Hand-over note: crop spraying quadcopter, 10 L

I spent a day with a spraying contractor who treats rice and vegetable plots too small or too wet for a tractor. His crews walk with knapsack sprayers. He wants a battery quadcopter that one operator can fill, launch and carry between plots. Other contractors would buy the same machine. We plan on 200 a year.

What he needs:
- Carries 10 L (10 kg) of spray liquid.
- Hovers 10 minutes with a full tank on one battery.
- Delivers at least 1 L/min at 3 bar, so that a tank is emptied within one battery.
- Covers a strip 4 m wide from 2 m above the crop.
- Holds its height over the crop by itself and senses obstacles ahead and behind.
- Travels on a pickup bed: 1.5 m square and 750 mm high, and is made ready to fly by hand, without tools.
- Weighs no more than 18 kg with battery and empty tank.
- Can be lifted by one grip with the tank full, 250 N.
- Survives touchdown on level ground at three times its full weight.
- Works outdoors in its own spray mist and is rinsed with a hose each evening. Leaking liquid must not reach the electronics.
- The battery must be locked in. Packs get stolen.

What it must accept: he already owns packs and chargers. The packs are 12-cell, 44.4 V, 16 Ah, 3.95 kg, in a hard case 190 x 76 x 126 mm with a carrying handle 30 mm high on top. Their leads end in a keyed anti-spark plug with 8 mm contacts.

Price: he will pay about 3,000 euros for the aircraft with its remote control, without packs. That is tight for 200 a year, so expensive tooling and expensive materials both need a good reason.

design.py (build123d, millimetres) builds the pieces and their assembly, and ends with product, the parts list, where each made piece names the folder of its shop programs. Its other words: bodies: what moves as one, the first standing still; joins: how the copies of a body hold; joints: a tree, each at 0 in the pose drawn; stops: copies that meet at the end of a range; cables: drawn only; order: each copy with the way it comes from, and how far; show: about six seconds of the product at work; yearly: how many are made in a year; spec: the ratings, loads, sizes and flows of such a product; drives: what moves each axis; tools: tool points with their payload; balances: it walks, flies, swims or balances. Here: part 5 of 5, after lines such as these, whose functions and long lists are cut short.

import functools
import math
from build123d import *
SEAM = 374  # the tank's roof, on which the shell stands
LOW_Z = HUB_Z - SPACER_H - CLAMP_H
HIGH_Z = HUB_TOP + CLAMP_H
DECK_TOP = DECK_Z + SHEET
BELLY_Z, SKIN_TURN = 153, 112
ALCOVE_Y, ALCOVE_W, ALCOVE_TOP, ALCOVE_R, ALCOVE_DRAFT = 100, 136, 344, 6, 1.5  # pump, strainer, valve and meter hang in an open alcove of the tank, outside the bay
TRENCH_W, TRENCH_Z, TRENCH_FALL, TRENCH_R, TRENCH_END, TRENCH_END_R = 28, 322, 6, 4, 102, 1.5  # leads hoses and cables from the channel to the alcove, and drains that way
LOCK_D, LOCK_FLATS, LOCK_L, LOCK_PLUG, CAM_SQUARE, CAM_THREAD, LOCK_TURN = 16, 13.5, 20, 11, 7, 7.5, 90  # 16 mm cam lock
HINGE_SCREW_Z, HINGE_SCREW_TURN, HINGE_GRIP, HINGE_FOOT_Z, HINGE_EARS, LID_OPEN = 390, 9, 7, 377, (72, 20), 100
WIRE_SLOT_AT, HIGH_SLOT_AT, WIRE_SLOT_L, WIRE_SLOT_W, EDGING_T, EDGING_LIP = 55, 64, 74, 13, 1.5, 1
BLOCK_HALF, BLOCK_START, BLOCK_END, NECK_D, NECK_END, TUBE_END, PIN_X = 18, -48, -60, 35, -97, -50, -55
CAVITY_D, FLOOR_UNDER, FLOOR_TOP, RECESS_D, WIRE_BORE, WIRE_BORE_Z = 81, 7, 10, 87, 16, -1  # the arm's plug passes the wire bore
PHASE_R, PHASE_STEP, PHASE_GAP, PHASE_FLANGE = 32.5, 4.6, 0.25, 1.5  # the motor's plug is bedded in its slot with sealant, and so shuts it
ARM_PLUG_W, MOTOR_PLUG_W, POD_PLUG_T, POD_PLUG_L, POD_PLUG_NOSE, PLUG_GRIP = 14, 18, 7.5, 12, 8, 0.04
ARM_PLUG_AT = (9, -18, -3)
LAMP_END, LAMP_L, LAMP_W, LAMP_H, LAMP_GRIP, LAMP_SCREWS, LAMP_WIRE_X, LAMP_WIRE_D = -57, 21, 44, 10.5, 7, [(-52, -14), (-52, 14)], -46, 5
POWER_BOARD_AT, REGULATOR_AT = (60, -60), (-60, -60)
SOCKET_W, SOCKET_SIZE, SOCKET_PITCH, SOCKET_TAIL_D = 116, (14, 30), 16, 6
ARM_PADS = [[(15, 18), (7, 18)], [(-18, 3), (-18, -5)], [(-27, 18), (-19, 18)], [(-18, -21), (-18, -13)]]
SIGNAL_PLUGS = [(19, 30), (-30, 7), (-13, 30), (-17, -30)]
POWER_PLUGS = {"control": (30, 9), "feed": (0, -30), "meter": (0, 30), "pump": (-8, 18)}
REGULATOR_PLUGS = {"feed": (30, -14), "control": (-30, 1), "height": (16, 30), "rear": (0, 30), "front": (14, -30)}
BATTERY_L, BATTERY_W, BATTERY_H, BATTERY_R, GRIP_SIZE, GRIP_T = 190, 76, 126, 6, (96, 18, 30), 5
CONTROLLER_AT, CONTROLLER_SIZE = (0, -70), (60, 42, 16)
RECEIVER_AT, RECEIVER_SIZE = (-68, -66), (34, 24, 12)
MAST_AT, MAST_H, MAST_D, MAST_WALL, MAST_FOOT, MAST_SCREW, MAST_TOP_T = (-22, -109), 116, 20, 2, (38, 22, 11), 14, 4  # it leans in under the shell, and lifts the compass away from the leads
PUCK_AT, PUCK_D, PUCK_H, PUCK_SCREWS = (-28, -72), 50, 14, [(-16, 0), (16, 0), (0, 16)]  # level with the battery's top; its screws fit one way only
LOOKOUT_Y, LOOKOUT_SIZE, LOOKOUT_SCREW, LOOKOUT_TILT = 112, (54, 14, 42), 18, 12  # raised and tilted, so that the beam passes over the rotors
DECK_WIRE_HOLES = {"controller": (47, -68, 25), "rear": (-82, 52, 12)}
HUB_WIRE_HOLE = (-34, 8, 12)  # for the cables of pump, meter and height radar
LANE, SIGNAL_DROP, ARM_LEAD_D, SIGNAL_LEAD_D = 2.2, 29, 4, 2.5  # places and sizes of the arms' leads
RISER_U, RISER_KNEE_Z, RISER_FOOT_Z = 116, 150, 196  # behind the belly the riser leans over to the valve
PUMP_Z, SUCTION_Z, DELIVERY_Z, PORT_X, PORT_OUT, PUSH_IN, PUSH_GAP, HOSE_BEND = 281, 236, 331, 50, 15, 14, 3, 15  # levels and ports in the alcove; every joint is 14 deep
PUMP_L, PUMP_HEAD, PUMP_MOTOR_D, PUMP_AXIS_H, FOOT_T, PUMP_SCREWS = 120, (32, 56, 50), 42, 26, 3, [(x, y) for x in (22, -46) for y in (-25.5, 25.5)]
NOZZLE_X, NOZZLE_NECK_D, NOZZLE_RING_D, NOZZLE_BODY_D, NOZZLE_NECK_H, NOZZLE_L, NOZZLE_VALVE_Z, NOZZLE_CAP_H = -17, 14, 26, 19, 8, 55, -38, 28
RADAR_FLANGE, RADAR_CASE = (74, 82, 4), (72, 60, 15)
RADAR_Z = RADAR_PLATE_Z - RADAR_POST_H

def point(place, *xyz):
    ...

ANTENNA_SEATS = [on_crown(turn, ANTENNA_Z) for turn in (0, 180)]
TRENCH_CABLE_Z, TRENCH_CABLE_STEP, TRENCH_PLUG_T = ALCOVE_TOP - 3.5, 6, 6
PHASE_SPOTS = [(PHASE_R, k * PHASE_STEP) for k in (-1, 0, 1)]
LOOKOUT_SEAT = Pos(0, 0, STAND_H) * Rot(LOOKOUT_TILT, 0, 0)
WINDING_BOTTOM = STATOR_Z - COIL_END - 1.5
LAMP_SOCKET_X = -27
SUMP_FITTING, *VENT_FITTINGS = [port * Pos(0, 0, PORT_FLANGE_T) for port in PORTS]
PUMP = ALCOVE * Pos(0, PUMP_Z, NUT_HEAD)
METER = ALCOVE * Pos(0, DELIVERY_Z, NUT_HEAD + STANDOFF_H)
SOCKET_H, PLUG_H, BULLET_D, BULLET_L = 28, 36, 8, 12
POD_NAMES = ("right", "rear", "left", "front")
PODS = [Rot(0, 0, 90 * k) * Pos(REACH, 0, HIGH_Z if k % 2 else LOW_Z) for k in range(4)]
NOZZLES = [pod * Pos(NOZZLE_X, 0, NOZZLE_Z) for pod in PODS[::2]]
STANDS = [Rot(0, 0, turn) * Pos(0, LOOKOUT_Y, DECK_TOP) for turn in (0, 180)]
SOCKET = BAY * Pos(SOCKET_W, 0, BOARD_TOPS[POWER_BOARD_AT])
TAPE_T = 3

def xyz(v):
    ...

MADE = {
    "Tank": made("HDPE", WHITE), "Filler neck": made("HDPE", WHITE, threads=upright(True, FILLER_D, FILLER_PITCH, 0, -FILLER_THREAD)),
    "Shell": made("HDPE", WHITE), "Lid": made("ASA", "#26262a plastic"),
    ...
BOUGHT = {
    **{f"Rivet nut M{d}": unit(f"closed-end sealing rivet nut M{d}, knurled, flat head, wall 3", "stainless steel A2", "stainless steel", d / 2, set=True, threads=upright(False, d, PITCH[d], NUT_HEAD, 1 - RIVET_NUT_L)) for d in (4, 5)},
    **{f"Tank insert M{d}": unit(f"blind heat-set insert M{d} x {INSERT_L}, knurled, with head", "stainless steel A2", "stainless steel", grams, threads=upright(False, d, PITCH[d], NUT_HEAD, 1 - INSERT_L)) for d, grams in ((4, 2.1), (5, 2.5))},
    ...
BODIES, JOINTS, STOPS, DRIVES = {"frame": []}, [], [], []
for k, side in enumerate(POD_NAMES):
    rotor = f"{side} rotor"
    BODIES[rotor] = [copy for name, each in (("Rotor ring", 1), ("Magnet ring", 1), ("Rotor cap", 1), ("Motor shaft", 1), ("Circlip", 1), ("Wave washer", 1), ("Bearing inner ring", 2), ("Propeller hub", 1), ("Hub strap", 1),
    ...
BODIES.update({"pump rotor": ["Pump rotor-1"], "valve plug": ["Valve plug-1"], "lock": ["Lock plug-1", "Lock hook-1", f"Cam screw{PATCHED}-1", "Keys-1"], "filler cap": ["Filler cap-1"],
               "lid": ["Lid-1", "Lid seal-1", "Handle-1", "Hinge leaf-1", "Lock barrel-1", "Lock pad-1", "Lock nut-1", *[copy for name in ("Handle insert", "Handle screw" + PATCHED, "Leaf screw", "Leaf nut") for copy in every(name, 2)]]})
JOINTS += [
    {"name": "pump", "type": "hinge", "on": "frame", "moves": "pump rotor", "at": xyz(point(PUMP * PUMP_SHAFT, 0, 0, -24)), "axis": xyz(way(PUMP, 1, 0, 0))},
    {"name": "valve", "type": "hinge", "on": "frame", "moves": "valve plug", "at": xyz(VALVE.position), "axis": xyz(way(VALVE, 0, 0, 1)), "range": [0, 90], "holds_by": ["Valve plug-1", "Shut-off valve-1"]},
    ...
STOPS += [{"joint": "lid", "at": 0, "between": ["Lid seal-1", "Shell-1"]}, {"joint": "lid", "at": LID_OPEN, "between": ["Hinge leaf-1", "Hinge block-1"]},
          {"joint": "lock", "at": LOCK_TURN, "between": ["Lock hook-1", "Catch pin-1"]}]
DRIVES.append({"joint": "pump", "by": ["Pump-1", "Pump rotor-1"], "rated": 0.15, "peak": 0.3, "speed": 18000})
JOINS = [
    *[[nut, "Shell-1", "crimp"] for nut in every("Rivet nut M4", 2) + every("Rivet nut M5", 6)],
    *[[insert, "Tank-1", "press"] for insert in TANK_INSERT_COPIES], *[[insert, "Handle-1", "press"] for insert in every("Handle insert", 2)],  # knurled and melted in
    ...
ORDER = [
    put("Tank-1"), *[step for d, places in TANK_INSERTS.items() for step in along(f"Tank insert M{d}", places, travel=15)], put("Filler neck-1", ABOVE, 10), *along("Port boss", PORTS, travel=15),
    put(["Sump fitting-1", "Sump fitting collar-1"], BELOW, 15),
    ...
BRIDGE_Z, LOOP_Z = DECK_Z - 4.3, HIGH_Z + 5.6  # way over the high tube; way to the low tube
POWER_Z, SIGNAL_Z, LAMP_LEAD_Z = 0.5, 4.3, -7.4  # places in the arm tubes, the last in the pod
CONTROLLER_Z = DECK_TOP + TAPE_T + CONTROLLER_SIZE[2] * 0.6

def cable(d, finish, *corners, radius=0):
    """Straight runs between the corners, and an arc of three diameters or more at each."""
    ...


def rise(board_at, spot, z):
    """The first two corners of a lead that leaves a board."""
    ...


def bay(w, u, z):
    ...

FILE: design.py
def arm_cables(k):
    pod = PODS[k]
    leads = []
    for spot, d, colour, lane, z in zip([*ARM_PADS[k], SIGNAL_PLUGS[k]], (ARM_LEAD_D, ARM_LEAD_D, SIGNAL_LEAD_D), ("red", "black", "white"), (LANE, -LANE, 0), (POWER_Z, POWER_Z, SIGNAL_Z)):
        if k % 2:  # sideways into the high tube
            start = rise(POWER_BOARD_AT, spot, HIGH_Z + 2)
            entry = [(lane, start[0][1], HIGH_Z + z)]
        else:  # down into the low tube
            start = rise(POWER_BOARD_AT, spot, LOOP_Z + 5 * (lane == 0))
            x = start[0][0] if lane else WIRE_SLOT_AT + (SIGNAL_DROP if k == 0 else -SIGNAL_DROP)
            entry = [(x, lane, start[1][2]), (x, lane, LOW_Z + z)]
        side = lane * (1, -1, -1, 1)[k]  # in the pod's frame
        y, plug_z = ARM_PLUG_AT[1] + side, ARM_PLUG_AT[2] - 2 + z
        to_plug = [(-33 + side / 2, side, z), (-22 + side / 2, y, plug_z), (ARM_PLUG_AT[0] - POD_PLUG_L, y, plug_z)]
        leads.append(cable(d, colour, *start, *entry, *[point(pod, *p) for p in to_plug]))
    for spot, colour in zip(PHASE_SPOTS, ("blue", "yellow", "orange")):
        leads.append(cable(ARM_LEAD_D, colour, *[point(pod, *spot, z) for z in (WINDING_BOTTOM, FLOOR_TOP + PHASE_FLANGE)]))
    return leads + [cable(1.5, "black", *[point(pod, x, 0, z) for x, z in ((LAMP_SOCKET_X, LAMP_LEAD_Z), (LAMP_WIRE_X, LAMP_LEAD_Z), (LAMP_WIRE_X, -BLOCK_HALF))])]


def battery_cable(u, colour):
    top = SOCKET.position.Z + SOCKET_H + PLUG_H
    return cable(7.5, colour, bay(SOCKET_W, u, top), bay(SOCKET_W, u, top + 10), bay(SOCKET_W + 9, u, top + 60), bay(BATTERY_L / 2, u, top + 60))


def through_deck(hole, dw, du, low, high):
    w, u, _ = DECK_WIRE_HOLES[hole]
    return [bay(w + dw, u + du, z) for z in (low, high)]


def antenna_cable(seat, du, *corners):
    start = [bay(RECEIVER_AT[0], RECEIVER_AT[1] + du, DECK_TOP + RECEIVER_SIZE[2] + z) for z in (0, 14)]
    return cable(1.8, "brown", *start, *corners, point(seat, 0, 0, -22), point(seat, 0, 0, -10))


def to_alcove(spot, lane, high, low):
    """Down a spot of the hub plate's grommet, along the channel, and down a lane of the trench to the window."""
    x, y, _ = HUB_WIRE_HOLE
    across = lane * TRENCH_CABLE_STEP
    return [(x + spot[0], y + spot[1], high), (x + spot[0], y + spot[1], low), (across, y - 3.3 * lane, low), (across, 36, low), (across, TRENCH_END - 24, TRENCH_CABLE_Z)]


def unit_cables():
    regulator = lambda name, z: rise(REGULATOR_AT, REGULATOR_PLUGS[name], z)
    controller_end, (_, hole_u, _) = CONTROLLER_AT[0] + CONTROLLER_SIZE[0] / 2, DECK_WIRE_HOLES["controller"]
    rear_radar, front_radar = (stand * LOOKOUT_SEAT * Pos(0, -LOOKOUT_SIZE[1] / 2, 8) for stand in STANDS)  # their backs
    front, rear = through_deck("controller", 5, -1, BRIDGE_Z - 1, front_radar.position.Z), through_deck("rear", 0, 0, LOOP_Z, rear_radar.position.Z)
    pump_top, side, pump_y = PUMP_Z + PUMP_MOTOR_D / 2, ALCOVE_W / 2 - 3, point(PUMP, 0, 0, PUMP_AXIS_H).Y
    return [
        cable(3, "red", *rise(POWER_BOARD_AT, POWER_PLUGS["feed"], BRIDGE_Z), (-28, -96, BRIDGE_Z), *regulator("feed", BRIDGE_Z)[::-1]),
        cable(3, "grey", *rise(POWER_BOARD_AT, POWER_PLUGS["control"], BRIDGE_Z), (45, -52, BRIDGE_Z), *through_deck("controller", 0, 3, BRIDGE_Z, CONTROLLER_Z), bay(controller_end, hole_u + 3, CONTROLLER_Z)),
        cable(3, "grey", *regulator("control", BRIDGE_Z - 3), *through_deck("controller", -2, -4, BRIDGE_Z - 3, CONTROLLER_Z), bay(controller_end, hole_u - 4, CONTROLLER_Z)),
        cable(3.5, "black", *rise(POWER_BOARD_AT, POWER_PLUGS["pump"], BRIDGE_Z + 0.5), *to_alcove((-1.8, 0), 0, BRIDGE_Z + 0.5, SEAM - 10.5),
              (0, pump_y, TRENCH_CABLE_Z), (PORT_X, pump_y, TRENCH_CABLE_Z), (PORT_X, pump_y, pump_top)),
        cable(2.5, "black", *regulator("front", BRIDGE_Z - 7), *front, point(front_radar, -front[1].X, 0, 0)),
        cable(2.5, "black", *regulator("rear", LOOP_Z), (-45, 40, LOOP_Z), *rear, point(rear_radar, rear[1].X, 0, 0)),
        cable(3, "black", *regulator("height", LOOP_Z), *to_alcove((1.2, -2.1), 1, LOOP_Z, SEAM - 7.5), (TRENCH_CABLE_STEP, ALCOVE_Y + 9, TRENCH_CABLE_Z),
              (side, ALCOVE_Y + 7, TRENCH_CABLE_Z), (side + 3, ALCOVE_Y + 6, SUCTION_Z - 30), bay(12, RISER_U, BELLY_Z + 33),
              bay(18, 104, BELLY_Z - 6), bay(22, 72, RADAR_Z - 8.5), bay(22, RADAR_CASE[1] / 2, RADAR_Z - 8.5)),
        cable(2.5, "yellow", *rise(POWER_BOARD_AT, POWER_PLUGS["meter"], BRIDGE_Z), *to_alcove((1.2, 2.2), -1, BRIDGE_Z, SEAM - 7.5), (-TRENCH_CABLE_STEP, METER.position.Y, TRENCH_CABLE_Z)),
        cable(2.5, "black", *[bay(PUCK_AT[0] + 9, PUCK_AT[1] + 19, DECK_TOP + z) for z in (MAST_H, TAPE_T + CONTROLLER_SIZE[2])]),
        cable(2.5, "grey", *[bay(w, RECEIVER_AT[1], DECK_TOP + 7) for w in (RECEIVER_AT[0] + RECEIVER_SIZE[0] / 2, CONTROLLER_AT[0] - CONTROLLER_SIZE[0] / 2)]),
        antenna_cable(ANTENNA_SEATS[1], -4),
        antenna_cable(ANTENNA_SEATS[0], 4, *[bay(w, u, DECK_TOP + 46) for w, u in ((-35, -56), (107, -56), (107, 50))], bay(66, 64, DECK_TOP + 80)),
    ]


CABLES = [battery_cable(SOCKET_PITCH / 2, "red"), battery_cable(-SOCKET_PITCH / 2, "black"), *[lead for k in range(4) for lead in arm_cables(k)], *unit_cables()]

product = {
    "name": "Crop spraying quadcopter drone, 10 L",
    "yearly": 200,
    "pieces": {**{name: {"folder": name.lower().replace(" ", "_"), **piece} for name, piece in MADE.items()}, **BOUGHT},
    "bodies": BODIES,
    "joins": JOINS,
    "joints": JOINTS,
    "stops": STOPS,
    "drives": DRIVES,
    "tools": [{"on": "Tank-1", "at": [0, 0, 280], "payload_kg": 10}],
    "balances": True,
    "cables": CABLES,
    "order": ORDER,
    "show": [{"move": {"lid": LID_OPEN}, "seconds": 0.9}, {"move": {"lid": 0}, "seconds": 0.9}, {"move": {"lock": LOCK_TURN}, "seconds": 0.4},
             {"move": {**{f"{side} rotor": 2160 for side in POD_NAMES}, "pump": 1440}, "seconds": 4, "steady": True}],
    "spec": {
        "grams": 14500,
        "loads": [{"on": "Motor mount-1", "newtons": 130, "way": [0, 0, 1]}, {"on": "Handle-1", "newtons": 250, "way": [0, 0, 1]}],  # peak thrust; lifted with a full tank
        "volts": 44.4, "watts": 3100, "run_hours": 0.17, "use": "outdoor",
        # Only the line behind the pump is under pressure
        "flows": [{"of": "water", "bar": 3, "in": xyz(point(SUMP_FITTING, 0, 0, -1)), "out": xyz(point(nozzle, 0, 0, -NOZZLE_L - 15)), "open": {"valve": 0}, "shut": {"valve": 90}, "bore": 2.5} for nozzle in NOZZLES],
    },
}
